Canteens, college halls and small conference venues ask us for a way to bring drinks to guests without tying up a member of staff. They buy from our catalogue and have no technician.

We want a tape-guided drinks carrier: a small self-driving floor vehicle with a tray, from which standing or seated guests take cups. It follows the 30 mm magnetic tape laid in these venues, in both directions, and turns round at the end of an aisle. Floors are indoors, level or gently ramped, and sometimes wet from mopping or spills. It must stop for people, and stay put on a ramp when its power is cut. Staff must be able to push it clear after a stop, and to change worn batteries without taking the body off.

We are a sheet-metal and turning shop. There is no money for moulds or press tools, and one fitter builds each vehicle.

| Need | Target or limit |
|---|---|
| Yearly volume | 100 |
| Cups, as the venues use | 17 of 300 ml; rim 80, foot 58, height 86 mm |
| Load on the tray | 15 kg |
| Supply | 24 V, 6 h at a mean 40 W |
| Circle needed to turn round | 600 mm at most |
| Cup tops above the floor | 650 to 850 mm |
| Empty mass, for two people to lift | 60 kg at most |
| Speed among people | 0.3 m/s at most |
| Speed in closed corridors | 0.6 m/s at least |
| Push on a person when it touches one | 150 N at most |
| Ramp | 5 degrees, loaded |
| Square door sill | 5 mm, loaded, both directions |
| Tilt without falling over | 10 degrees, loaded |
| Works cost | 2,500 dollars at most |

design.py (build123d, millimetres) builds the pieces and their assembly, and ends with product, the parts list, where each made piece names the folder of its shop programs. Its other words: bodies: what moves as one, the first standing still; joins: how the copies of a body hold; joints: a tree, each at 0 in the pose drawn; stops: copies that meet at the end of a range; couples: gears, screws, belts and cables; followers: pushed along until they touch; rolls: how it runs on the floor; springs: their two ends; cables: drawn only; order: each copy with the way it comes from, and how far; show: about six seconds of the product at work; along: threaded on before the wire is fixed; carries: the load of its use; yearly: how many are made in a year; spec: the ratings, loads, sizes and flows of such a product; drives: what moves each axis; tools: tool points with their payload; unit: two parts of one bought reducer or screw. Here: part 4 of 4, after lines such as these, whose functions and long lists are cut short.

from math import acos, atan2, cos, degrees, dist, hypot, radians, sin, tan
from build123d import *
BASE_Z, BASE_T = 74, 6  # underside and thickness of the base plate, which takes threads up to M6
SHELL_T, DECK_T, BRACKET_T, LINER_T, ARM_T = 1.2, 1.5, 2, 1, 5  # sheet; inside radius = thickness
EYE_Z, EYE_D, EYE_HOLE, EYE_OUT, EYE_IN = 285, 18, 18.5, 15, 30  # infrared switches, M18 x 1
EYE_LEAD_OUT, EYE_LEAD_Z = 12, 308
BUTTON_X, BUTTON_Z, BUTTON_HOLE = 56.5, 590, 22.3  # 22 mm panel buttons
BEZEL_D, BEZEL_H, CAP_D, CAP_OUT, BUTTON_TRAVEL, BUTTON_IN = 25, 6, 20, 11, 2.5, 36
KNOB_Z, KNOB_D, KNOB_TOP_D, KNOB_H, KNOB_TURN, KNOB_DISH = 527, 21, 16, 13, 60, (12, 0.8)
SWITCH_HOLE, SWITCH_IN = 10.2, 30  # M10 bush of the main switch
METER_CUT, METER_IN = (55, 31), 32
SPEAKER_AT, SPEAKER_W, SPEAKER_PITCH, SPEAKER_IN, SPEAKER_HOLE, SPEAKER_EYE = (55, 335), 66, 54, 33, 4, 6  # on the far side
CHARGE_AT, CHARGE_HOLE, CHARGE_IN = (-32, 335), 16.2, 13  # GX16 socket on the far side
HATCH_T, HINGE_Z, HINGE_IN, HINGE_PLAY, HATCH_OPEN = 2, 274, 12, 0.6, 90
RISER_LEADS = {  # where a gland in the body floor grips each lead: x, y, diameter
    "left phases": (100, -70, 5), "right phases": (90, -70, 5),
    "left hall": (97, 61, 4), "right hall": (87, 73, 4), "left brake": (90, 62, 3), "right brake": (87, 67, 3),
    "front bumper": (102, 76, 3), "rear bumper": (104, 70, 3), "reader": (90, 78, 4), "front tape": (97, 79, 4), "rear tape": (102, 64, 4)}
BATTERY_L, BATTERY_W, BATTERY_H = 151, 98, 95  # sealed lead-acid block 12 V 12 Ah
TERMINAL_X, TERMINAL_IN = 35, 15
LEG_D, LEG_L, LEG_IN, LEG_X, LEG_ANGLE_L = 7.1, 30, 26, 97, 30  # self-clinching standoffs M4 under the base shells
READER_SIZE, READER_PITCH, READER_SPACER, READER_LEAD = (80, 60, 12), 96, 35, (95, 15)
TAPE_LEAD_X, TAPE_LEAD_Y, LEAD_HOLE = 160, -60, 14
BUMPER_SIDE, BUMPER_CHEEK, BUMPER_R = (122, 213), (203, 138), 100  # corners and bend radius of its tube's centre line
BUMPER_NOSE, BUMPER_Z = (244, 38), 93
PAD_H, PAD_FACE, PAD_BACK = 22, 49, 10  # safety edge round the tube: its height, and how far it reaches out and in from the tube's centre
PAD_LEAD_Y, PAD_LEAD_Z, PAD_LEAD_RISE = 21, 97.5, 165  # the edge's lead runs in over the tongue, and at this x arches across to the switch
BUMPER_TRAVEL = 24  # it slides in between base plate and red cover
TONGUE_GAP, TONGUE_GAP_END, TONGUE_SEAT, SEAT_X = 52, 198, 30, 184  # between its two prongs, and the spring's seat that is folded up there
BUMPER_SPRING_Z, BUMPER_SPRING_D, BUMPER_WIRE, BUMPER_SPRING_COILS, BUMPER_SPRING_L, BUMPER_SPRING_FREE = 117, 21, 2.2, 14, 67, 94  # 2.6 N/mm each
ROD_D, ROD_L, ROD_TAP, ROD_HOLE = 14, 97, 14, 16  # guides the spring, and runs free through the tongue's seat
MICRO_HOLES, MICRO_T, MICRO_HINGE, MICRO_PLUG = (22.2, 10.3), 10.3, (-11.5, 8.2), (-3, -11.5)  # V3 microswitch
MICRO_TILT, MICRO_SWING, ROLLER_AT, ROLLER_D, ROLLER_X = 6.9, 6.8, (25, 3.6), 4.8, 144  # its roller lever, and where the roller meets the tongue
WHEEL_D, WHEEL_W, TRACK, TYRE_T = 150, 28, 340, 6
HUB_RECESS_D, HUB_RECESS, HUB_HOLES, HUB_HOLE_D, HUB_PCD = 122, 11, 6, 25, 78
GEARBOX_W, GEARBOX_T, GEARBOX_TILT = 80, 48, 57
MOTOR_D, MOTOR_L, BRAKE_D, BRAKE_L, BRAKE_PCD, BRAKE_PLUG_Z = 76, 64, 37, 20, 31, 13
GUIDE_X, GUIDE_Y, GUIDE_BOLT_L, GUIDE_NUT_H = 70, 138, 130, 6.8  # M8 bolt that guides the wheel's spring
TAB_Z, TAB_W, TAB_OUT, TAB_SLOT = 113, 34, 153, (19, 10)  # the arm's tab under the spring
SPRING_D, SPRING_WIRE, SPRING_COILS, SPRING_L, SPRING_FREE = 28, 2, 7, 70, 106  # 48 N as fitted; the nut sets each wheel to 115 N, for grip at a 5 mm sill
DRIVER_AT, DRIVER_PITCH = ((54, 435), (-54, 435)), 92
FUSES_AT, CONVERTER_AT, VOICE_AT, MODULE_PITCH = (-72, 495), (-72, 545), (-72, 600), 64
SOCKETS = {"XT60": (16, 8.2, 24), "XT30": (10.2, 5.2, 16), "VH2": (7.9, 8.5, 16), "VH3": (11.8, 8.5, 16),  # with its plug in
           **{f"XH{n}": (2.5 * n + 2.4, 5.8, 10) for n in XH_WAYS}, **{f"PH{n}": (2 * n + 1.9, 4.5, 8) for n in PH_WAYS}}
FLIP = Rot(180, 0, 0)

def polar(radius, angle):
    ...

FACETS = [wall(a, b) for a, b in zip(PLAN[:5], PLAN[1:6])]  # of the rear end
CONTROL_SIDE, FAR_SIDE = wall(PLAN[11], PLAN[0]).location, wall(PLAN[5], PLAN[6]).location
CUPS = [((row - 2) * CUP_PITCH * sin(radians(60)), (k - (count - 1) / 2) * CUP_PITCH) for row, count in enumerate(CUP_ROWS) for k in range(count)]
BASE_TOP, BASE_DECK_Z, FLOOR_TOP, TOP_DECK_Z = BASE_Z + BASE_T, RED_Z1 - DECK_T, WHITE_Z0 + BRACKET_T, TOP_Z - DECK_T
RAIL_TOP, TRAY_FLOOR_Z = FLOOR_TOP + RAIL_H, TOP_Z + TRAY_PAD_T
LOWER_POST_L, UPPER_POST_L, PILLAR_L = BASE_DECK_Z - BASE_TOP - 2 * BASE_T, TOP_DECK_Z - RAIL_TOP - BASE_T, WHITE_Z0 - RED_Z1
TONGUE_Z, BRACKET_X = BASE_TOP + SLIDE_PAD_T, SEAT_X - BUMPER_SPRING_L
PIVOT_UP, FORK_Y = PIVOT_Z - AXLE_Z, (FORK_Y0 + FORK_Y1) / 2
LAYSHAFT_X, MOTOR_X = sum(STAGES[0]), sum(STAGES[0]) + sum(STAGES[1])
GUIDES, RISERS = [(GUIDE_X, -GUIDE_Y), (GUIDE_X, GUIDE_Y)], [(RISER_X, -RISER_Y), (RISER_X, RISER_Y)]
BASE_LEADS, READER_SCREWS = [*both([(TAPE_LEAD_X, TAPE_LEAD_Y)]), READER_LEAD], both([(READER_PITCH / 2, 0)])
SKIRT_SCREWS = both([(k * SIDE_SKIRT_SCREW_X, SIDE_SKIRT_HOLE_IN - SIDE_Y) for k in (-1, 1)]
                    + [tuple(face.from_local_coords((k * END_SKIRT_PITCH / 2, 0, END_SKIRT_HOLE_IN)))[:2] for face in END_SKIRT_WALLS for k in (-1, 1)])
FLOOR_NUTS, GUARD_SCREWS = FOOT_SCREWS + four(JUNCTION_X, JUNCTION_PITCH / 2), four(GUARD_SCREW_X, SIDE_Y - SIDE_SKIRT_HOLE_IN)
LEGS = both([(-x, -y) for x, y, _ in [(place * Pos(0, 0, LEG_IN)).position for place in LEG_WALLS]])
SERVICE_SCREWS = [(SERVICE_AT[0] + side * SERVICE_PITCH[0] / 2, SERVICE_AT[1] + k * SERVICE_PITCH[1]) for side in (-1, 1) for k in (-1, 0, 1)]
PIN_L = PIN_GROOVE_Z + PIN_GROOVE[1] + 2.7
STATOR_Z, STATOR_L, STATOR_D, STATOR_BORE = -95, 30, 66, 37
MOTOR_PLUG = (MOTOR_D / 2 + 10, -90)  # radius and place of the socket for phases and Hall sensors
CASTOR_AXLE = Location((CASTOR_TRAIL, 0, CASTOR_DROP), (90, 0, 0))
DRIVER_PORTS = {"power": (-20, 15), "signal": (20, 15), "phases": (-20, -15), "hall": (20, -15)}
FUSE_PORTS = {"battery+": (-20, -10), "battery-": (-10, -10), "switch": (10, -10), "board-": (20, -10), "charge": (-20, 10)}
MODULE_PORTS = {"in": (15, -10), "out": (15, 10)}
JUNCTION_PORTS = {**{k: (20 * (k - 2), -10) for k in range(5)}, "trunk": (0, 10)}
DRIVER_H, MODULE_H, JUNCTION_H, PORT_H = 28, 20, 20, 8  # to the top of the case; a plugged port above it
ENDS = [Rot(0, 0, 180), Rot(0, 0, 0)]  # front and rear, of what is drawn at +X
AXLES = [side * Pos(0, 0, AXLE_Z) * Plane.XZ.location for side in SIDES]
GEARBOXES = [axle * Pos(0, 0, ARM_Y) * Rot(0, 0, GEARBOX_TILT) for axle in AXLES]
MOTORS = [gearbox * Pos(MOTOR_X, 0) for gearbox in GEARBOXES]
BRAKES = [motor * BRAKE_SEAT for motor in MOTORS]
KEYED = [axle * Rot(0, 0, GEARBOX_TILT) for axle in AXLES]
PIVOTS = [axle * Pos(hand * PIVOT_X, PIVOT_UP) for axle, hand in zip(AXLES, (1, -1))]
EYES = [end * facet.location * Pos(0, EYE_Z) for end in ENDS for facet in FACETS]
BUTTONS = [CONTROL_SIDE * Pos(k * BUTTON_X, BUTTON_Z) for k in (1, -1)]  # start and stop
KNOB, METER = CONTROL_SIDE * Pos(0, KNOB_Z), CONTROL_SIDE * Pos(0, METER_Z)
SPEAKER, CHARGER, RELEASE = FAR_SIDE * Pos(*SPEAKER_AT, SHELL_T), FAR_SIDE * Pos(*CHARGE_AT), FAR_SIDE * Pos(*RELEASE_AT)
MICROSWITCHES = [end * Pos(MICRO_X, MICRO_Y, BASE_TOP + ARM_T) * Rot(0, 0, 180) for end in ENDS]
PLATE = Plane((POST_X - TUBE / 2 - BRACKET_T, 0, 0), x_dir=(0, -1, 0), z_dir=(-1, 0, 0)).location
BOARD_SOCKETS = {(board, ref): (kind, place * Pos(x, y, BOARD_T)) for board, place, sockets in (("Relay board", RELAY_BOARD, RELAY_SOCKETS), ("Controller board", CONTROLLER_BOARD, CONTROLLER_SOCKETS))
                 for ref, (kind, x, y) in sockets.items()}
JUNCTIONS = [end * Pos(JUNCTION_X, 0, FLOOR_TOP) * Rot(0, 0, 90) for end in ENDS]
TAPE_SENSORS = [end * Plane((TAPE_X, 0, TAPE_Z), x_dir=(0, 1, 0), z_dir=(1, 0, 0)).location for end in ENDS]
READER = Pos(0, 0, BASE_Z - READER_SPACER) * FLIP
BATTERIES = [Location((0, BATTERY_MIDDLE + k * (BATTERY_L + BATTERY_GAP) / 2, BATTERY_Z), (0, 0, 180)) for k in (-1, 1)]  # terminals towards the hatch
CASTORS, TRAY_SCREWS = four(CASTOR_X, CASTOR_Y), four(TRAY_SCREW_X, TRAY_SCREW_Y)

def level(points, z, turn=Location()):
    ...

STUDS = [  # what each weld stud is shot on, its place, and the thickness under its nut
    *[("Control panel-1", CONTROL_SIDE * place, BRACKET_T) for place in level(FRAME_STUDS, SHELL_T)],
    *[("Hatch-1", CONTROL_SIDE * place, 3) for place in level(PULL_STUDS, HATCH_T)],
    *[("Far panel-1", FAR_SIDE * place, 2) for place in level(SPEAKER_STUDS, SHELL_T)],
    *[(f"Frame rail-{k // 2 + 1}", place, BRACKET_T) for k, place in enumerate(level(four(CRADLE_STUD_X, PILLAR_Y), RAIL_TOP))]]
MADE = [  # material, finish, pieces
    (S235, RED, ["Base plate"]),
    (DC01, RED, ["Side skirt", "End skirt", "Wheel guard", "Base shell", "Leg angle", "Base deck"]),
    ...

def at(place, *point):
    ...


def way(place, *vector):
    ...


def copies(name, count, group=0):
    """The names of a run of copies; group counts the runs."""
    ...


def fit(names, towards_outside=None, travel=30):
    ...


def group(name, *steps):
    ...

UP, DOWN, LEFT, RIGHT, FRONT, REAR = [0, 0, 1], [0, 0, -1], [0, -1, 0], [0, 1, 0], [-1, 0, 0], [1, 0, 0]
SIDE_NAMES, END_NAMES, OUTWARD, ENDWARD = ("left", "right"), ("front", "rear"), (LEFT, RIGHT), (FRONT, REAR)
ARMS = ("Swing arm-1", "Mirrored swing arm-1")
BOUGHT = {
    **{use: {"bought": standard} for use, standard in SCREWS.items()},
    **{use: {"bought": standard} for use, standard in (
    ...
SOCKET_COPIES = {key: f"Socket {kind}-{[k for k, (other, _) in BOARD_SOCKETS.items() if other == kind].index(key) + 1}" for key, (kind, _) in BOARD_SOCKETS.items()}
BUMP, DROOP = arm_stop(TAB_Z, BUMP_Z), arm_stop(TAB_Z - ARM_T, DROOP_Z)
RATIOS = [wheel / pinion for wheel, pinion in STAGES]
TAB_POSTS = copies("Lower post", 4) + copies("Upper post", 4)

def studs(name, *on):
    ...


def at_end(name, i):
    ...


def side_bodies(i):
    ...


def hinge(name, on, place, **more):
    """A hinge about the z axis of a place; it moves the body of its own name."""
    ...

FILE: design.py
def drive_steps(i):
    """One drive unit, built on the bench."""
    n, side, out, inward = i + 1, SIDE_NAMES[i], OUTWARD[i], OUTWARD[1 - i]
    gearmotor = [f"{name}-{n}" for name in ("Gearbox case", "Output gear", "Layshaft", "Motor case", "Motor stator", "Motor rotor", "Hall board")] + copies("Motor bearing", 2, i)
    outer, inner = ([f"Bearing outer ring-{k}", f"Bearing inner ring-{k}"] for k in (2 * i + 1, 2 * i + 2))
    return [group(f"{side} arm", fit(ARMS[i]), fit(f"Pivot boss-{n}", inward), fit(f"Pivot bush-{2 * n - 1}", inward, 15), fit(f"Pivot bush-{2 * n}", out, 15),
                  fit(f"Pivot bracket-{n}", UP), fit(f"Pivot pin-{n}", out, PIN_L + 2), fit(f"Pin circlip-{n}", inward, 5)),
            group(f"{side} drive", fit(f"Bearing housing-{n}"), fit(outer, inward, 45), fit(f"Bearing spacer-{n}", inward, 35), fit(f"Inner spacer-{n}", inward, 35), fit(inner, inward, 25),
                  fit(f"Housing circlip-{n}", inward, 15), fit(f"Wheel shaft-{n}", out, 90), fit(f"Shaft circlip-{n}", inward, 60), fit([f"Gearbox key-{n}", f"Wheel key-{n}"], way(KEYED[i], 1, 0, 0), 10),
                  fit(f"@{side} arm", inward, 70), fit(gearmotor, inward, 55), fit(copies("Housing screw", 4, i), out, 25),
                  fit([f"Brake body-{n}", f"Brake disc-{n}"], inward, 20), fit(copies("Brake screw", 3, i), inward, 35))]


def wheel_steps(i):
    """The wheel comes up from below and slides on its shaft inside the bumper, as it does when a worn one is changed."""
    n, path = i + 1, [[(WHEEL_W - HUB_RECESS) * v for v in OUTWARD[i]], [0, 0, -WHEEL_D]]
    return [{"put": [f"Wheel hub-{n}", f"Tyre-{n}"], "path": path}, {"put": [f"Wheel washer-{n}"], "path": path}, fit(f"Wheel screw-{n}", OUTWARD[i], 13)]


def board_steps(board):
    return group(board.lower(), fit(f"{board}-1"), fit([copy for (on, _), copy in SOCKET_COPIES.items() if on == board], FRONT, 10))


def eye_steps(k):
    out, inward = way(EYES[k], 0, 0, -1), way(EYES[k], 0, 0, 1)
    return [fit([f"Infrared switch-{k + 1}", f"Infrared lens-{k + 1}"], inward, 20), fit(f"Infrared nut-{k + 1}", out, 20), fit(f"Infrared nut-{len(EYES) + k + 1}", inward, 38)]


ORDER = [
    # Weldments and covers. Each is coated after its welds, studs and clinch parts, and before anything is screwed to it.
    group("bumper", fit("Bumper half-1"), fit("Bumper half-2", REAR), fit(copies("Bumper tongue", 2), DOWN, 60),
          *[{"put": [f"Bumper pad-{k}", f"Bumper contact-{k}"], "in_place": "opened"} for k in (1, 2)]),
    *[group(f"lower post {k}", fit(f"Lower post-{k}"), fit(f"Post tab-{k}", DOWN), fit(f"Post cap-{k}", UP)) for k in range(1, 5)],
    # The studs are shot on the bare rail, before the posts stand in the gun's way.
    *[group(f"frame side {k}", fit(f"Frame rail-{k}"), fit(studs("Weld stud", f"Frame rail-{k}"), UP, 15), fit(copies("Upper post", 2, k - 1), UP), fit(copies("Post tab", 2, k + 1), UP)) for k in (1, 2)],
    *[group(f"leg {k}", fit(f"Leg angle-{k}"), fit(f"Shell leg-{k}", UP, LEG_L + 5)) for k in range(1, len(LEGS) + 1)],
    *[group(f"{END_NAMES[i]} base shell", fit(f"Base shell-{i + 1}"), *[fit(f"@leg {4 * i + k}", DOWN) for k in range(1, 5)]) for i in (0, 1)],
    group("tray", fit("Tray floor-1"), fit("Tray rim-1", UP, 70), fit("Tray rim-2", UP, 70)),
    group("hatch", fit("Hatch-1"), fit(studs("Weld stud", "Hatch-1"), RIGHT, 15), fit("Hatch pull-1", RIGHT, 20), fit(studs("Stud nut", "Hatch-1"), RIGHT, 15)),
    *[group(f"{END_NAMES[i]} bracket", fit(f"Liner bracket-{i + 1}"), fit(at_end("Bracket nut", i), DOWN, 5)) for i in (0, 1)],
    *[group(f"{end} shell", fit(f"End shell-{i + 1}"), fit(copies("Shell foot", 2, i), ENDWARD[1 - i]), fit(f"@{end} bracket", ENDWARD[1 - i])) for i, end in enumerate(END_NAMES)],
    group("framed hatch", fit("Hatch frame-1"), fit(copies("Catch nut", 2), UP, 5), fit("Hatch catch-1", DOWN, 15), fit(copies("Catch screw", 2), DOWN, 10), fit("@hatch", DOWN, 160),
          fit("Hinge screw-1", REAR, 15), fit("Hinge screw-2", FRONT, 15), fit("Hinge nut-1", FRONT, 10), fit("Hinge nut-2", REAR, 10)),
    group("control panel", fit("Control panel-1"), fit(studs("Weld stud", "Control panel-1"), RIGHT, 15), fit(copies("Panel nut", 2, 1), DOWN, 8)),
    group("far panel", fit("Far panel-1"), fit(studs("Weld stud", "Far panel-1"), LEFT, 15), fit(copies("Panel nut", 2), DOWN, 8), fit(copies("Cover nut", len(SERVICE_SCREWS)), LEFT, 5)),
    group("white shell", fit("@control panel"), fit("@front shell", FRONT), fit("@rear shell", REAR), fit("@far panel", RIGHT), fit("@framed hatch", RIGHT, 60), fit(studs("Stud nut", "Control panel-1"), RIGHT, 15),
          *[step for k in range(len(EYES)) for step in eye_steps(k)],
          fit(["Start button-1", "Start cap-1"], LEFT, 45), fit(["Stop button-1", "Stop cap-1"], LEFT, 45), fit(copies("Button nut", 2), RIGHT, 40),
          fit(["Main switch-1", "Switch spindle-1"], RIGHT, 20), fit("Switch nut-1", LEFT, 15), fit("Knob-1", LEFT, 15), fit(["Meter-1", "Meter window-1"], LEFT, 40),
          fit("Speaker-1", LEFT, 15), fit(studs("Stud nut", "Far panel-1"), LEFT, 60), fit("Charging socket-1", LEFT, 20), fit("Charging nut-1", RIGHT, 15), fit("Charging cap-1", RIGHT, 15)),
    # Units built on the bench.
    *drive_steps(0), *drive_steps(1),
    *[group(f"{END_NAMES[i]} tape sensor", fit(f"Tape bracket-{i + 1}"), fit(f"Tape sensor-{i + 1}", ENDWARD[i], 10), fit(copies("Tape screw", 2, i), ENDWARD[1 - i], 12)) for i in (0, 1)],
    *[group(f"{END_NAMES[i]} spring", fit(f"Bumper bracket-{i + 1}"), fit(f"Spring rod-{i + 1}", ENDWARD[i]), fit(f"Rod screw-{i + 1}", ENDWARD[1 - i], 20), fit(f"Bumper spring-{i + 1}", ENDWARD[i], ROD_L + 5))
      for i in (0, 1)],
    *[group(f"{END_NAMES[i]} switch", fit(f"Switch carrier-{i + 1}"), fit([f"Bumper switch-{i + 1}", f"Switch lever-{i + 1}"], UP), fit(copies("Switch screw", 2, i), UP, 20)) for i in (0, 1)],
    *[group(f"{side} skirt", fit(f"Side skirt-{i + 1}"), fit(copies("Guard nut", 2, 1 - i), DOWN, 5)) for i, side in enumerate(SIDE_NAMES)],
    board_steps("Relay board"), board_steps("Controller board"),
    group("electronics", fit("Electronics plate-1"), fit(copies("Driver nut", 4) + copies("Module nut", 6) + copies("Standoff", 8), REAR, 15), fit(copies("Plate nut", 4), FRONT, 5),
          fit(copies("Motor driver", 2) + ["Fuse block-1", "Converter-1", "Voice module-1"], FRONT), fit(copies("Driver screw", 4) + copies("Module screw", 6), FRONT, 15),
          fit("@relay board", FRONT), fit("@controller board", FRONT), fit(copies("Board screw", 8), FRONT, 15)),
    *[group(f"{END_NAMES[i]} liner", fit(f"Pocket liner-{i + 1}"), fit(at_end("Liner nut", i), DOWN, 5), {"put": [f"Liner seal-{i + 1}"], "in_place": "wound"}) for i in (0, 1)],
    group("body floor", fit("Body floor-1"), fit(copies("Floor nut", len(FLOOR_NUTS)), DOWN, 5), fit(["Power gland-1", "Signal gland-1"], UP, 10)),
    group("battery tray", fit("Battery tray-1"), fit("Strap nut-1", DOWN, 5)), group("strap", fit("Battery strap-1"), fit("Strap foam-1", DOWN, 5)),
    group("top deck", fit("Top deck-1"), fit(copies("Tray nut", 4), DOWN, 5)),
    # Drives. Each guide bolt goes up through its nut, the lower stop and the arm's tab.
    fit("Base plate-1"), *[fit(f"@{side} drive", OUTWARD[i], 230) for i, side in enumerate(SIDE_NAMES)], fit(copies("Pivot bracket screw", 8), DOWN, 45),
    *[fit(f"{name}-{i + 1}", OUTWARD[i], 70) for name in ("Guide nut", "Bump rubber") for i in (0, 1)], fit(copies("Guide bolt", 2), DOWN, GUIDE_BOLT_L + 5),
    fit(copies("Bump rubber", 2, 1), UP, 85), fit(copies("Wheel spring", 2), UP, 100), fit(copies("Spring seat", 2), UP, 75), fit(copies("Preload nut", 2), UP, 25),
    # Chassis.
    *[fit(f"@lower post {k}", UP) for k in range(1, 5)], fit(copies("Post screw", 4), DOWN, 20),
    fit(copies("Reader spacer", 2), DOWN, 10), fit("Card reader-1", DOWN, 10), fit(copies("Reader screw", 2), DOWN, 50),
    *[fit([f"Castor {part}-{k}" for part in ("head", "fork", "wheel")], DOWN) for k in range(1, 5)], fit(copies("Castor nut", 4), UP, 20),
    # Bumper. A clamp draws the second bracket up against the springs; each switch is then set to open 4 in.
    fit(copies("Slide pad", 4), UP, 10), fit("@bumper", UP, 170), fit(copies("Bumper sleeve", 4), UP, 20), fit(copies("Sleeve screw", 4), UP, 30),
    *[{"put": [f"@{name} spring"], "path": [way(end, SEAT_X - BRACKET_X - ROD_L - 2, 0, 0), [0, 0, 150]]} for name, end in zip(END_NAMES, ENDS)], fit(copies("Bumper bracket screw", 4), UP, 15),
    *[fit(f"@{end} switch", UP) for end in END_NAMES], fit(copies("Carrier screw", 4), UP, 15), fit(copies("Base grommet", len(BASE_LEADS)), UP, 15),
    # Wheels, skirts and tape sensors.
    *wheel_steps(0), *wheel_steps(1),
    *[fit(f"@{side} skirt", DOWN, 60) for side in SIDE_NAMES], fit(copies("End skirt", 2), DOWN, 60), fit(copies("Skirt screw", len(SKIRT_SCREWS)), DOWN, 10),
    fit(copies("Wheel guard", 2), UP), fit(copies("Guard screw", 4), UP, 10),
    fit(copies("Tipping stop", 4), DOWN, 65), fit(copies("Tipping screw", 4), DOWN, 70),
    *[fit(f"@{end} tape sensor", DOWN, 60) for end in END_NAMES], fit(copies("Tape bracket screw", 4), DOWN, 10),
    # Body.
    fit("Base deck-1", UP), fit(copies("Deck grommet", 2), UP, 10), fit(copies("Pillar", 4), UP, 10), fit("@body floor", UP),
    fit("@frame side 1", UP), fit("@frame side 2", UP), fit(copies("Pillar screw", 4), UP, 75),
    fit(copies("Junction box", 2), UP), fit(copies("Junction screw", 4), UP, 10), fit("@battery tray", UP), fit(studs("Stud nut", *copies("Frame rail", 2)), UP, 120),
    fit("Battery-2", LEFT, 340), fit("Battery pad-1", LEFT, 190), fit("Battery-1", LEFT, 190), fit("@strap", LEFT, 30), fit("Strap screw-1", UP, 15),
    fit("@electronics", FRONT), fit(copies("Plate screw", 4), REAR, 30),
    fit("@white shell", UP, 400), fit(copies("Foot screw", 8), UP, 10), fit("Service cover-1", RIGHT, 10), fit(copies("Cover screw", len(SERVICE_SCREWS)), RIGHT, 10),
    *[fit(f"@{END_NAMES[i]} liner", UP, 160) for i in (0, 1)], fit(copies("Liner washer", 4), UP, 10), fit(copies("Liner screw", 4), UP, 10),
    # The front liner has passed the release button's place; its nut is reached through the open top.
    fit(["Release button-1", "Release cap-1"], RIGHT, 45), fit("Button nut-3", LEFT, 40),
    fit("@top deck", UP), fit(copies("Deck screw", 8) + copies("Top post screw", 4), UP, 15),
    fit(copies("Tray pad", 4), UP, 10), fit("@tray", UP), fit(copies("Sealing washer", 4), UP, 10), fit(copies("Tray screw", 4), UP, 15),
    # The base shells go on last, over the bumper and down, as they do after service on the drives.
    *[{"put": [f"@{name} base shell"], "path": [[0, 0, PILLAR_L - 0.5], way(end, *polar(170, 35), 0)]} for name, end in zip(END_NAMES, ENDS)], fit(copies("Leg screw", len(LEGS)), DOWN, 20),
    fit("Cup deck-1", UP, 65), fit(copies("Cup", len(CUPS)), UP, 65)]

JOINS = [
    # MIG fillets and butts on frame, arms and bumper.
    ["Bumper half-1", "Bumper half-2", "weld"],
    *[[f"Bumper tongue-{k}", f"Bumper half-{k}", "weld"] for k in (1, 2)],
    *[[f"Pivot boss-{i + 1}", arm, "weld"] for i, arm in enumerate(ARMS)],
    *[[post, f"Frame rail-{i + 1}", "weld"] for i in (0, 1) for post in copies("Upper post", 2, i)],
    *[[f"Post tab-{k + 1}", post, "weld"] for k, post in enumerate(TAB_POSTS)],
    *[[f"Post cap-{k}", f"Lower post-{k}", "weld"] for k in range(1, 5)],
    # TIG seams, ground flush: tight in the pockets and all round the tray, stitched lower down on the white shell.
    ["Tray rim-1", "Tray rim-2", "weld"],
    *[[f"{a}-{k}", f"{b}-1", "weld"] for k in (1, 2) for a, b in (("Tray rim", "Tray floor"), ("End shell", "Control panel"), ("End shell", "Far panel"))],
    # Spot welds, and studs shot on by capacitor discharge.
    *[[angle, f"End shell-{i + 1}", "weld"] for i in (0, 1) for angle in copies("Shell foot", 2, i) + [f"Liner bracket-{i + 1}"]],
    *[[angle, f"Base shell-{i + 1}", "weld"] for i in (0, 1) for angle in copies("Leg angle", 4, i)],
    *[[f"Weld stud-{k + 1}", piece, "weld"] for k, (piece, _, _) in enumerate(STUDS)],
    *[[nut, "Electronics plate-1", "press"] for nut in copies("Driver nut", 4) + copies("Module nut", 6) + copies("Plate nut", 4) + copies("Standoff", 8)],
    *[[f"Panel nut-{k + 1}", sheet, "press"] for k, sheet in enumerate(2 * ["Far panel-1"] + 2 * ["Control panel-1"])],
    *[[nut, f"{sheet}-{i + 1}", "press"] for i in (0, 1) for name, sheet in (("Liner nut", "Pocket liner"), ("Bracket nut", "Liner bracket")) for nut in at_end(name, i)],
    *[[nut, f"{sheet}-1", "press"] for name, count, sheet in (("Tray", 4, "Top deck"), ("Floor", len(FLOOR_NUTS), "Body floor"), ("Cover", len(SERVICE_SCREWS), "Far panel"),
                                                              ("Catch", 2, "Hatch frame"), ("Strap", 1, "Battery tray")) for nut in copies(f"{name} nut", count)],
    *[[f"Shell leg-{k}", f"Leg angle-{k}", "press"] for k in range(1, len(LEGS) + 1)],
    *[[nut, f"Side skirt-{i + 1}", "press"] for i in (0, 1) for nut in copies("Guard nut", 2, 1 - i)],
    # The bushes are sold oversize and the bearings' seats are k6; both are drawn at their nominal size
    *[[copy, f"{seat}-{i + 1}", "press"] for i in (0, 1) for name, seat in (("Pivot bush", "Pivot boss"), ("Bearing inner ring", "Wheel shaft")) for copy in copies(name, 2, i)],
    *[[f"Bump rubber-{k + 1}", f"Guide bolt-{k % 2 + 1}", "press"] for k in range(4)],
    *[[f"{soft}-{k}", f"{on}-{k}", "glue"] for k in (1, 2) for soft, on in (("Bumper pad", "Bumper half"), ("Liner seal", "Pocket liner"))],
    *[[copy, f"{board}-1", "solder"] for (board, _), copy in SOCKET_COPIES.items()],
    *[[grommet, sheet, "snap"] for name, count, sheet in (("Deck", 2, "Base deck-1"), ("Base", len(BASE_LEADS), "Base plate-1"))
      for grommet in copies(f"{name} grommet", count)],
    ["Power gland-1", "Body floor-1", "snap"], ["Signal gland-1", "Body floor-1", "snap"], ["Meter-1", "Control panel-1", "snap"],
    ["Meter window-1", "Meter-1", "glue"], ["Strap foam-1", "Battery strap-1", "glue"], ["Battery pad-1", "Battery-2", "glue"], ["Charging cap-1", "Charging socket-1", "press"],
    ["Knob-1", "Switch spindle-1", "press"],  # it grips by its own spring clip
    *[[copy, "Tray floor-1", "rests"] for copy in ["Cup deck-1"] + copies("Cup", len(CUPS))]]

# ---------------------------------------------------------------- cables
BEND_RATIO = 3.6  # a cable's corners, in diameters
BUTTON_TAGS, XH2_PINS, XH5_PINS = {1: (-3.5, 0), 2: (3.5, 0)}, {1: (-1.25, 0), 2: (1.25, 0)}, {1: (-5, 0), 2: (-2.5, 0), "release": (3.75, 0)}


def ports(name, place, places, height):
    return {f"{name} {port}": place * Pos(x, y, height) for port, (x, y) in places.items()}


TERMINALS = {  # z points along the cable that leaves
    **{f"{board.split()[0].lower()} {ref}": place * Pos(0, 0, SOCKETS[kind][2]) for (board, ref), (kind, place) in BOARD_SOCKETS.items()},
    **ports("relay J1", BOARD_SOCKETS["Relay board", "J1"][1], {"+": (3.6, 0), "-": (-3.6, 0)}, SOCKETS["XT60"][2]),
    **ports("fuses", PLATE * Pos(*FUSES_AT), FUSE_PORTS, MODULE_H + PORT_H),
    **ports("converter", PLATE * Pos(*CONVERTER_AT), MODULE_PORTS, MODULE_H + PORT_H),
    **ports("voice", PLATE * Pos(*VOICE_AT), MODULE_PORTS, MODULE_H + PORT_H),
    **ports("switch", KNOB, {"in": (-10, 0), "out": (10, 0)}, SWITCH_IN),
    **ports("start", BUTTONS[0], BUTTON_TAGS, BUTTON_IN), **ports("controller J5", BOARD_SOCKETS["Controller board", "J5"][1], XH2_PINS, SOCKETS["XH2"][2]),
    **ports("stop", BUTTONS[1], BUTTON_TAGS, BUTTON_IN), **ports("relay J6", BOARD_SOCKETS["Relay board", "J6"][1], XH5_PINS, SOCKETS["XH5"][2]),
    "meter": METER * Pos(0, 0, METER_IN), "start latch": BUTTONS[0] * Pos(0, 0, BUTTON_IN), "stop release": BUTTONS[1] * Pos(0, 0, BUTTON_IN), "release": RELEASE * Pos(0, 0, BUTTON_IN),
    "speaker": SPEAKER * Pos(0, 0, SPEAKER_IN - SHELL_T), "charger": CHARGER * Pos(0, 0, CHARGE_IN), "reader": READER * FLIP * Pos(0, 0, 2),
    **{f"eye {k}": place * Pos(0, 0, EYE_IN + 5) for k, place in enumerate(EYES)}}

for i, (side, end) in enumerate(zip(SIDE_NAMES, END_NAMES)):
    TERMINALS |= {
        **ports(f"{side} battery", BATTERIES[i] * Pos(0, BATTERY_L / 2 - TERMINAL_IN), {"+": (-TERMINAL_X, 0), "-": (TERMINAL_X, 0)}, BATTERY_H + 5),
        **ports(f"{side} driver", PLATE * Pos(*DRIVER_AT[i]), DRIVER_PORTS, DRIVER_H + PORT_H),
        **ports(f"{side} motor", MOTORS[i] * Rot(0, 0, -GEARBOX_TILT) * Pos(0, 0, MOTOR_PLUG[1]) * Rot(-90, 0, 0), {"phases": (0, 5 - 10 * (1 - i)), "hall": (0, 5 - 10 * i)}, MOTOR_PLUG[0]),
        **ports(f"{end} junction", JUNCTIONS[i], JUNCTION_PORTS, JUNCTION_H + PORT_H),
        f"{side} brake": BRAKES[i] * Pos(0, -BRAKE_D / 2 - 3, BRAKE_PLUG_Z) * Rot(90, 0, 0),
        **ports(end, MICROSWITCHES[i] * Pos(*MICRO_PLUG), {"bumper": (0, 0), "edge": (-4, 0)}, MICRO_T / 2 + 3), f"{end} tape": TAPE_SENSORS[i] * Pos(TAPE_LEAD_Y, 0, -4) * FLIP}


def cable(d, colour, start, out, corners, back, end):
    """It leaves one terminal straight for out, rounds the corners, and comes straight into the other from back.

    To a drive, back is None: the cable hangs free from its last corner, past its riser, and follows the swing arm."""
    a, b = TERMINALS[start], TERMINALS[end]
    points = [Vector(p) for p in (at(a, 0, 0, 0), at(a, 0, 0, out), *corners, *([at(b, 0, 0, back), at(b, 0, 0, 0)] if back else []))]
    runs = [(q - p).normalized() for p, q in zip(points, points[1:])]
    path = [(points[0], runs[0])]
    for corner, before, after in zip(points[1:], runs, runs[1:]):
        half, radius = radians(before.get_angle(after)) / 2, BEND_RATIO * d
        path += [(corner - before * radius * tan(half), before), (corner + (after - before).normalized() * radius * (1 / cos(half) - 1), (before + after).normalized()),
                 (corner + after * radius * tan(half), after)]
    through = [["chassis", [round(v, 2) for v in point], [round(v, 3) for v in run]] for point, run in [*path, (points[-1], runs[-1])]]
    hanging = [] if back else [[f"{end.split()[0]} arm", at(b, 0, 0, 0), way(b, 0, 0, -1)]]
    return {"d": d, "finish": f"{colour} plastic", "through": through + hanging}


def riser(lead, *heights):
    """Corners of a lead, straight above or below its hole in the gland."""
    return [(*RISER_LEADS[lead][:2], z) for z in heights]


def edge_lead(i):
    """From a safety edge to the plug of that end's switch, with an arch of slack for the bumper's stroke."""
    end, plug, rise = ENDS[i], TERMINALS[f"{END_NAMES[i]} edge"], BEND_RATIO * 3
    back = BUMPER_NOSE[0] - PAD_BACK + PAD_H / 2 - (PAD_H ** 2 / 4 - (PAD_LEAD_Z - BUMPER_Z) ** 2) ** 0.5
    return {"d": 3, "finish": "black plastic", "through": [
        *[["bumper", at(end, x, PAD_LEAD_Y, PAD_LEAD_Z), way(end, -1, 0, 0)] for x in (back, PAD_LEAD_RISE + rise)],
        *[["bumper", at(end, PAD_LEAD_RISE, PAD_LEAD_Y, PAD_LEAD_Z + k * rise), UP] for k in (1, 2)],
        *[["chassis", at(plug, 0, 0, height), DOWN] for height in (2 * rise, 0)]]}


def eye_lead(k):
    end, port = END_NAMES[k // len(FACETS)], k % len(FACETS)
    x, y, _ = at(TERMINALS[f"eye {k}"], 0, 0, EYE_LEAD_OUT)
    return cable(3, "black", f"eye {k}", EYE_LEAD_OUT, [(x, y, EYE_LEAD_Z)], EYE_LEAD_Z - FLOOR_TOP - JUNCTION_H - PORT_H, f"{end} junction {port}")


CABLES = [
    # Batteries, fuses and main switch: 2.5 mm2 singles. Charger and unswitched feed: 0.75 mm2. Leads in XH plugs: 0.25 mm2, in PH plugs: 0.2 mm2.
    cable(3.5, "red", "left battery -", 14, [(-35, -110, 398), (35, -110, 398)], 14, "right battery +"),
    cable(3.5, "black", "fuses board-", 20, [(15, 45, 515), (15, 20, 515)], 14.4, "relay J1 -"),
    cable(3.5, "red", "switch out", 20, [(-10, -110, 495)], 39.4, "relay J1 +"),
    cable(3.5, "red", "fuses switch", 25, [(10, -55, 485)], 115, "switch in"),
    cable(3.5, "red", "left battery +", 101, [(-15, -140, 485), (-15, 20, 485), (0, 50, 485)], 35, "fuses battery+"),
    cable(3.5, "black", "right battery -", 26, [(20, 14, 410), (20, 82, 410)], 15, "fuses battery-"),
    cable(4, "black", "fuses charge", 30, [], 32.4, "relay J15"),
    cable(5, "black", "charger", 20, [(-32, 167, 410)], 77.4, "relay J14"),
    # Drivers, motors and brakes.
    cable(5, "orange", "relay J3", 10.4, [(-10, -85, 450)], 37, "left driver power"),
    cable(5, "orange", "relay J2", 32.4, [(5, 40, 485)], 22, "right driver power"),
    cable(5, "orange", "left driver phases", 22, [(5, -64, 392), *riser("left phases", 380, 203), (82, -59, 203)], None, "left motor phases"),
    cable(5, "orange", "right driver phases", 27, [(0, 10, 420), (50, 10, 420), (50, -30, 380), *riser("right phases", 380, 196), (20, -70, 203), (-10, -25, 203)], None, "right motor phases"),
    cable(4, "grey", "left driver hall", 17, [(10, -74, 390), (80, -74, 390), (97, -60, 390), (97, -60, 270), *riser("left hall", 270, 205), (70, 25, 205)], None, "left motor hall"),
    cable(4, "grey", "right driver hall", 7, [(5, 50, 420), (5, 73, 395), *riser("right hall", 395, 205), (15, 50, 205)], None, "right motor hall"),
    cable(3, "black", "relay J11", 15.4, [(30, -60, 510), (30, -60, 385), (90, -60, 385), (90, -60, 270), *riser("left brake", 270, 190), (72, 44, 190)], None, "left brake"),
    cable(3, "black", "relay J10", 15.4, [(30, -55, 515), (30, -55, 385), (87, -55, 385), (87, -55, 270), *riser("right brake", 270, 197), (10, 30, 197), (-10, 5, 190)], None, "right brake"),
    cable(4, "grey", "controller J3", 23.4, [(0, -50, 560), (0, -50, 475)], 27, "left driver signal"),
    cable(4, "grey", "controller J2", 48.4, [(-5, -5, 520)], 32, "right driver signal"),
    # Stop loop.
    cable(3, "yellow", "relay J7", 13.4, [(30, -25, 460), (30, 60, 460), (30, 60, 395), (85, 60, 395), *riser("front bumper", 395, 195), (60, 95, 195), (-100, 95, 195)], 101.8, "front bumper"),
    cable(3, "yellow", "relay J8", 18.4, [(25, -35, 460), (25, 55, 460), (25, 55, 395), (90, 55, 395), *riser("rear bumper", 395, 195)], 101.8, "rear bumper"),
    cable(2, "yellow", "relay J6 1", 19.4, [(24, -111, 535), (60, -111, 535)], 53, "stop 1"),
    cable(2, "yellow", "relay J6 2", 17, [(26.4, -108.6, 535), (53, -108.6, 535)], 55.4, "stop 2"),
    cable(3, "yellow", "start latch", 40, [(-BUTTON_X, -124, 526)], 99.9, "relay J12"),
    cable(5, "yellow", "release", 19, [(-50, 145, 526)], 95.4, "relay J13"),
    cable(3, "yellow", "relay J6 release", 6.4, [(-20, -16, 565), (-20, -140, 565), (BUTTON_X, -140, 565)], 24, "stop release"),
    *[edge_lead(i) for i in (0, 1)],
    # 5 V, controls and sensors.
    cable(3, "black", "relay J4", 25.4, [], 15, "converter in"),
    cable(3, "black", "converter out", 5, [(15, 57, 540), (15, 15, 540)], 8.4, "controller J1"),
    cable(4, "grey", "controller J6", 23.4, [(20, 15, 590)], 15, "voice in"),
    cable(4, "grey", "relay J9", 10.4, [(25, -55, 525), (0, -55, 525)], 45.4, "controller J4"),
    cable(2, "grey", "controller J5 1", 103.4, [], 85.2, "start 2"),
    cable(2, "grey", "controller J5 2", 96.4, [], 82.8, "start 1"),
    cable(3, "black", "relay J5", 25.4, [(20, -90, 535), (20, -90, 485)], 78, "meter"),
    cable(4, "purple", "controller J11", 33.4, [(10, -85, 535), (10, 60, 535), (10, 60, 415), (10, 78, 395), *riser("reader", 395, 170), (*READER_LEAD, 170), (*READER_LEAD, 57)], 16, "reader"),
    cable(4, "purple", "controller J9", 28.4, [(15, 65, 620), (15, 65, 395), (80, 65, 395), *riser("front tape", 395, 200), (65, 108, 200), (-110, 108, 200), (-TAPE_LEAD_X, -TAPE_LEAD_Y, 200)], 16, "front tape"),
    cable(4, "purple", "controller J10", 28.4, [(15, -70, 391), (65, -70, 391), (65, 30, 391), *riser("rear tape", 391, 205), (145, 50, 205), (TAPE_LEAD_X, TAPE_LEAD_Y, 205)], 16, "rear tape"),
    cable(5, "grey", "controller J7", 28.4, [(15, -5, 570), (15, -25, 550), (15, -25, 430), (15, 0, 405)], 125, "front junction trunk"),
    cable(5, "grey", "controller J8", 18.4, [(0, -22, 595), (0, -22, 415), (0, 0, 394)], 96, "rear junction trunk"),
    cable(3, "black", "voice out", 35, [(0, 110, 610), (55, 155, 610)], 12, "speaker"),
    *[eye_lead(k) for k in range(len(EYES))]]

product = {
    "name": "Tape-guided drinks carrier",
    "yearly": 100,
    "pieces": {**{name: {"folder": name.lower().replace(" ", "_"), "material": material, "finish": finish} for material, finish, names in MADE for name in names}, **BOUGHT},
    "bodies": {
        "chassis": ["Base plate-1"], **side_bodies(0), **side_bodies(1),
        **{f"castor {k}{body}": [f"Castor {part}-{k}"] for k in range(1, 5) for body, part in ((" fork", "fork"), (" wheel", "wheel"))},
        "bumper": [copy for part in ("half", "pad", "contact", "tongue") for copy in copies(f"Bumper {part}", 2)], "front lever": ["Switch lever-1"], "rear lever": ["Switch lever-2"],
        "hatch": ["Hatch-1", "Hatch pull-1"] + studs("Weld stud", "Hatch-1") + studs("Stud nut", "Hatch-1"),
        "start": ["Start cap-1"], "stop": ["Stop cap-1"], "release": ["Release cap-1"], "knob": ["Knob-1", "Switch spindle-1"]},
    "joins": JOINS,
    "joints": [
        *[joint for i, side in enumerate(SIDE_NAMES) for joint in (
            hinge(f"{side} arm", "chassis", PIVOTS[i] * Pos(0, 0, FORK_Y), axis=LEFT, range=[DROOP, BUMP]),
            hinge(f"{side} wheel", f"{side} arm", AXLES[i] * Pos(0, 0, TRACK / 2)),
            hinge(f"{side} layshaft", f"{side} arm", GEARBOXES[i] * Pos(LAYSHAFT_X, 0, -GEARBOX_T / 2)),
            hinge(f"{side} rotor", f"{side} arm", MOTORS[i] * Pos(0, 0, STATOR_Z)))],
        *[joint for k, place in enumerate(level(CASTORS, BASE_Z), 1) for joint in (
            hinge(f"castor {k} fork", "chassis", place), hinge(f"castor {k} wheel", f"castor {k} fork", place * CASTOR_AXLE))],
        {"name": "bumper", "type": "slide", "on": "chassis", "moves": "bumper", "at": [0, 0, BUMPER_Z], "axis": REAR, "range": [-BUMPER_TRAVEL, BUMPER_TRAVEL]},
        *[hinge(f"{end} lever", "chassis", MICROSWITCHES[i] * Pos(*MICRO_HINGE, MICRO_T / 2) * FLIP, range=[0, MICRO_SWING]) for i, end in enumerate(END_NAMES)],
        hinge("hatch", "chassis", CONTROL_SIDE * Pos(0, HINGE_Z, HINGE_IN) * Rot(0, -90, 0), range=[0, HATCH_OPEN], holds_by=["Hatch catch-1", "Hatch-1"]),
        *[{"name": name, "type": "slide", "on": "chassis", "moves": name, "at": at(place, 0, 0, 0), "axis": way(place, 0, 0, 1), "range": [0, BUTTON_TRAVEL]}
          for name, place in zip(("start", "stop", "release"), (*BUTTONS, RELEASE))],
        hinge("knob", "chassis", KNOB, range=[0, KNOB_TURN], holds_by=["Main switch-1", "Switch spindle-1"])],
    "stops": [
        *[{"joint": f"{side} arm", "at": angle, "between": [ARMS[i], f"Bump rubber-{i + first}"]} for i, side in enumerate(SIDE_NAMES) for angle, first in ((DROOP, 1), (BUMP, 3))],
        *[{"joint": "bumper", "at": k * BUMPER_TRAVEL, "between": [f"Bumper tongue-{tongue}", f"Bumper sleeve-{2 * tongue}"]} for k, tongue in ((1, 1), (-1, 2))],
        {"joint": "hatch", "at": HATCH_OPEN, "between": ["Hatch-1", "Hatch frame-1"]}, {"joint": "hatch", "at": 0, "between": ["Hatch-1", "Hatch catch-1"]}],
    "couples": [{"follows": f"{side} {follows}", "drive": f"{side} {drive}", "ratio": -ratio, "between": [f"{a}-{i + 1}", f"{b}-{i + 1}"], "unit": True} for i, side in enumerate(SIDE_NAMES)
                for follows, drive, ratio, a, b in (("layshaft", "wheel", RATIOS[0], "Layshaft", "Output gear"), ("rotor", "layshaft", RATIOS[1], "Motor rotor", "Layshaft"))],
    "followers": [{"joint": f"{end} lever", "between": [f"Switch lever-{i + 1}", f"Bumper tongue-{i + 1}"], "toward": -1} for i, end in enumerate(END_NAMES)],
    "springs": [*[{"copy": f"Wheel spring-{i + 1}", "from": [f"{side} arm", [*GUIDES[i], TAB_Z]], "to": ["chassis", [*GUIDES[i], TAB_Z + SPRING_L]]} for i, side in enumerate(SIDE_NAMES)],
                *[{"copy": f"Bumper spring-{i + 1}", "from": ["chassis", at(end, BRACKET_X, 0, BUMPER_SPRING_Z)], "to": ["bumper", at(end, SEAT_X, 0, BUMPER_SPRING_Z)]}
                  for i, end in enumerate(ENDS)]],
    "rolls": {"along": FRONT, "wheels": [[f"{side} wheel", f"Tyre-{i + 1}"] for i, side in enumerate(SIDE_NAMES)] + [[f"castor {k} wheel", f"Castor wheel-{k}"] for k in range(1, 5)]},
    # Each motor gives 0.19 N m at 3.5 A and twice that at 7 A; the gearbox passes on 80%. The controller ramps at 0.5 m/s2.
    # Wherever people may be, it runs at 0.25 m/s, on ramps at 0.15 m/s, and turns at 30 degrees a second.
    # The drives' full 0.67 m/s is for stretches that are closed to people: a floor card allows it, and the next card, a lost tape or a restart ends it.
    # Any leading infrared switch stops it short (76 mm from 0.25 m/s, 483 from 0.67); it speaks, waits, and goes on when the way is clear.
    # They are set to 600 mm in the middle, 350 beside it and 150 at the corners.
    # The bumper meets what they miss, and trips at 20 N all round. Loaded, 66 kg stop in 22 of its 24 mm at 110 N, and in 15 down a ramp of 5 degrees.
    # Each brake gives 3 N m at its wheel: together 80 N, against 56 N that pull the loaded robot down that ramp.
    "drives": [{"joint": f"{side} wheel", "by": [f"Motor stator-{i + 1}", f"Motor rotor-{i + 1}"], "rated": 4.5, "peak": 9, "speed": 510, "brake": True} for i, side in enumerate(SIDE_NAMES)],
    "tools": [{"on": "Tray floor-1", "at": [0, 0, TRAY_FLOOR_Z + SHELL_T], "payload_kg": 15}],
    "carries": [{"on": ["Tray floor-1"], "newtons": 150}],
    # Rails:
    #   24 V, 14 A peak: two 12 V 12 Ah blocks in series, 15 A fuse, main switch, relay board J1.
    #   24 V drives: relays K1 and K2 in series, with a precharge resistor across K2, to J3 and J2 (left and right driver, 7 A peak each).
    #   24 V logic: self-resetting fuse F1 2 A, which feeds the converter (J4), the meter (J5) and, through the stop loop, the relays and both brakes.
    #   24 V unswitched: 5 A fuse, relay board J15 (XT30). The charger (J14, VH, up to 3.6 A) feeds it through a Schottky blocking diode; it feeds the release button through F2.
    #   5 V, 1.5 A: converter, controller board J1; from there the sensors, the card reader and the voice module.
    # Loads and inputs:
    #   Motors: each on its own driver, by a phase cable (3 x 0.75 mm2) and a Hall cable; speed, direction and pulses on controller J3 and J2.
    #   Brakes, 0.17 A each: relay board J11 and J10, released by Q2 of the controller board.
    #   Stop button (J6) and each end's bumper switch and safety edge (J7, J8): normally closed, in series. Any of them drops the latch K3, which cuts the drives and closes the brakes.
    #   Start button: one contact sets that latch (relay board J12), the other goes to controller J5.
    #   Release button (relay board J13): only while it is held, it frees both brakes for pushing, also with the main switch off or the bumper pressed.
    #   Its feed runs through the stop button's second contact (J6), so the stop button overrides it. It drops the latch, as a charger's plug does.
    #   Infrared switches: a junction box at each end, controller J7 and J8.
    #   Tape sensors and card reader: RS-485, controller J9, J10 and J11, biased there while idle. Speaker: voice module, controller J6.
    # The leads are tied into looms every 100 mm; the ties are left out
    "cables": CABLES,
    "order": ORDER,
    "show": [{"move": {"knob": KNOB_TURN}, "seconds": 0.4}, {"move": {"start": BUTTON_TRAVEL}, "seconds": 0.2}, {"move": {"start": 0}, "seconds": 0.2},
             {"move": {"roll": 700}, "seconds": 2}, {"move": {"bumper": BUMPER_TRAVEL}, "seconds": 0.2}, {"move": {"bumper": 0}, "seconds": 0.2},
             {"move": {f"castor {k} fork": 180 for k in range(1, 5)}, "seconds": 0.5}, {"move": {"roll": 0}, "seconds": 2},
             {"move": {"stop": BUTTON_TRAVEL}, "seconds": 0.2}, {"move": {"hatch": HATCH_OPEN}, "seconds": 0.8}],
    "spec": {"size": [2 * (BUMPER_NOSE[0] + PAD_FACE), 2 * (BUMPER_SIDE[1] + PAD_FACE), None], "grams": 45000, "volts": 24, "watts": 40, "run_hours": 6}}
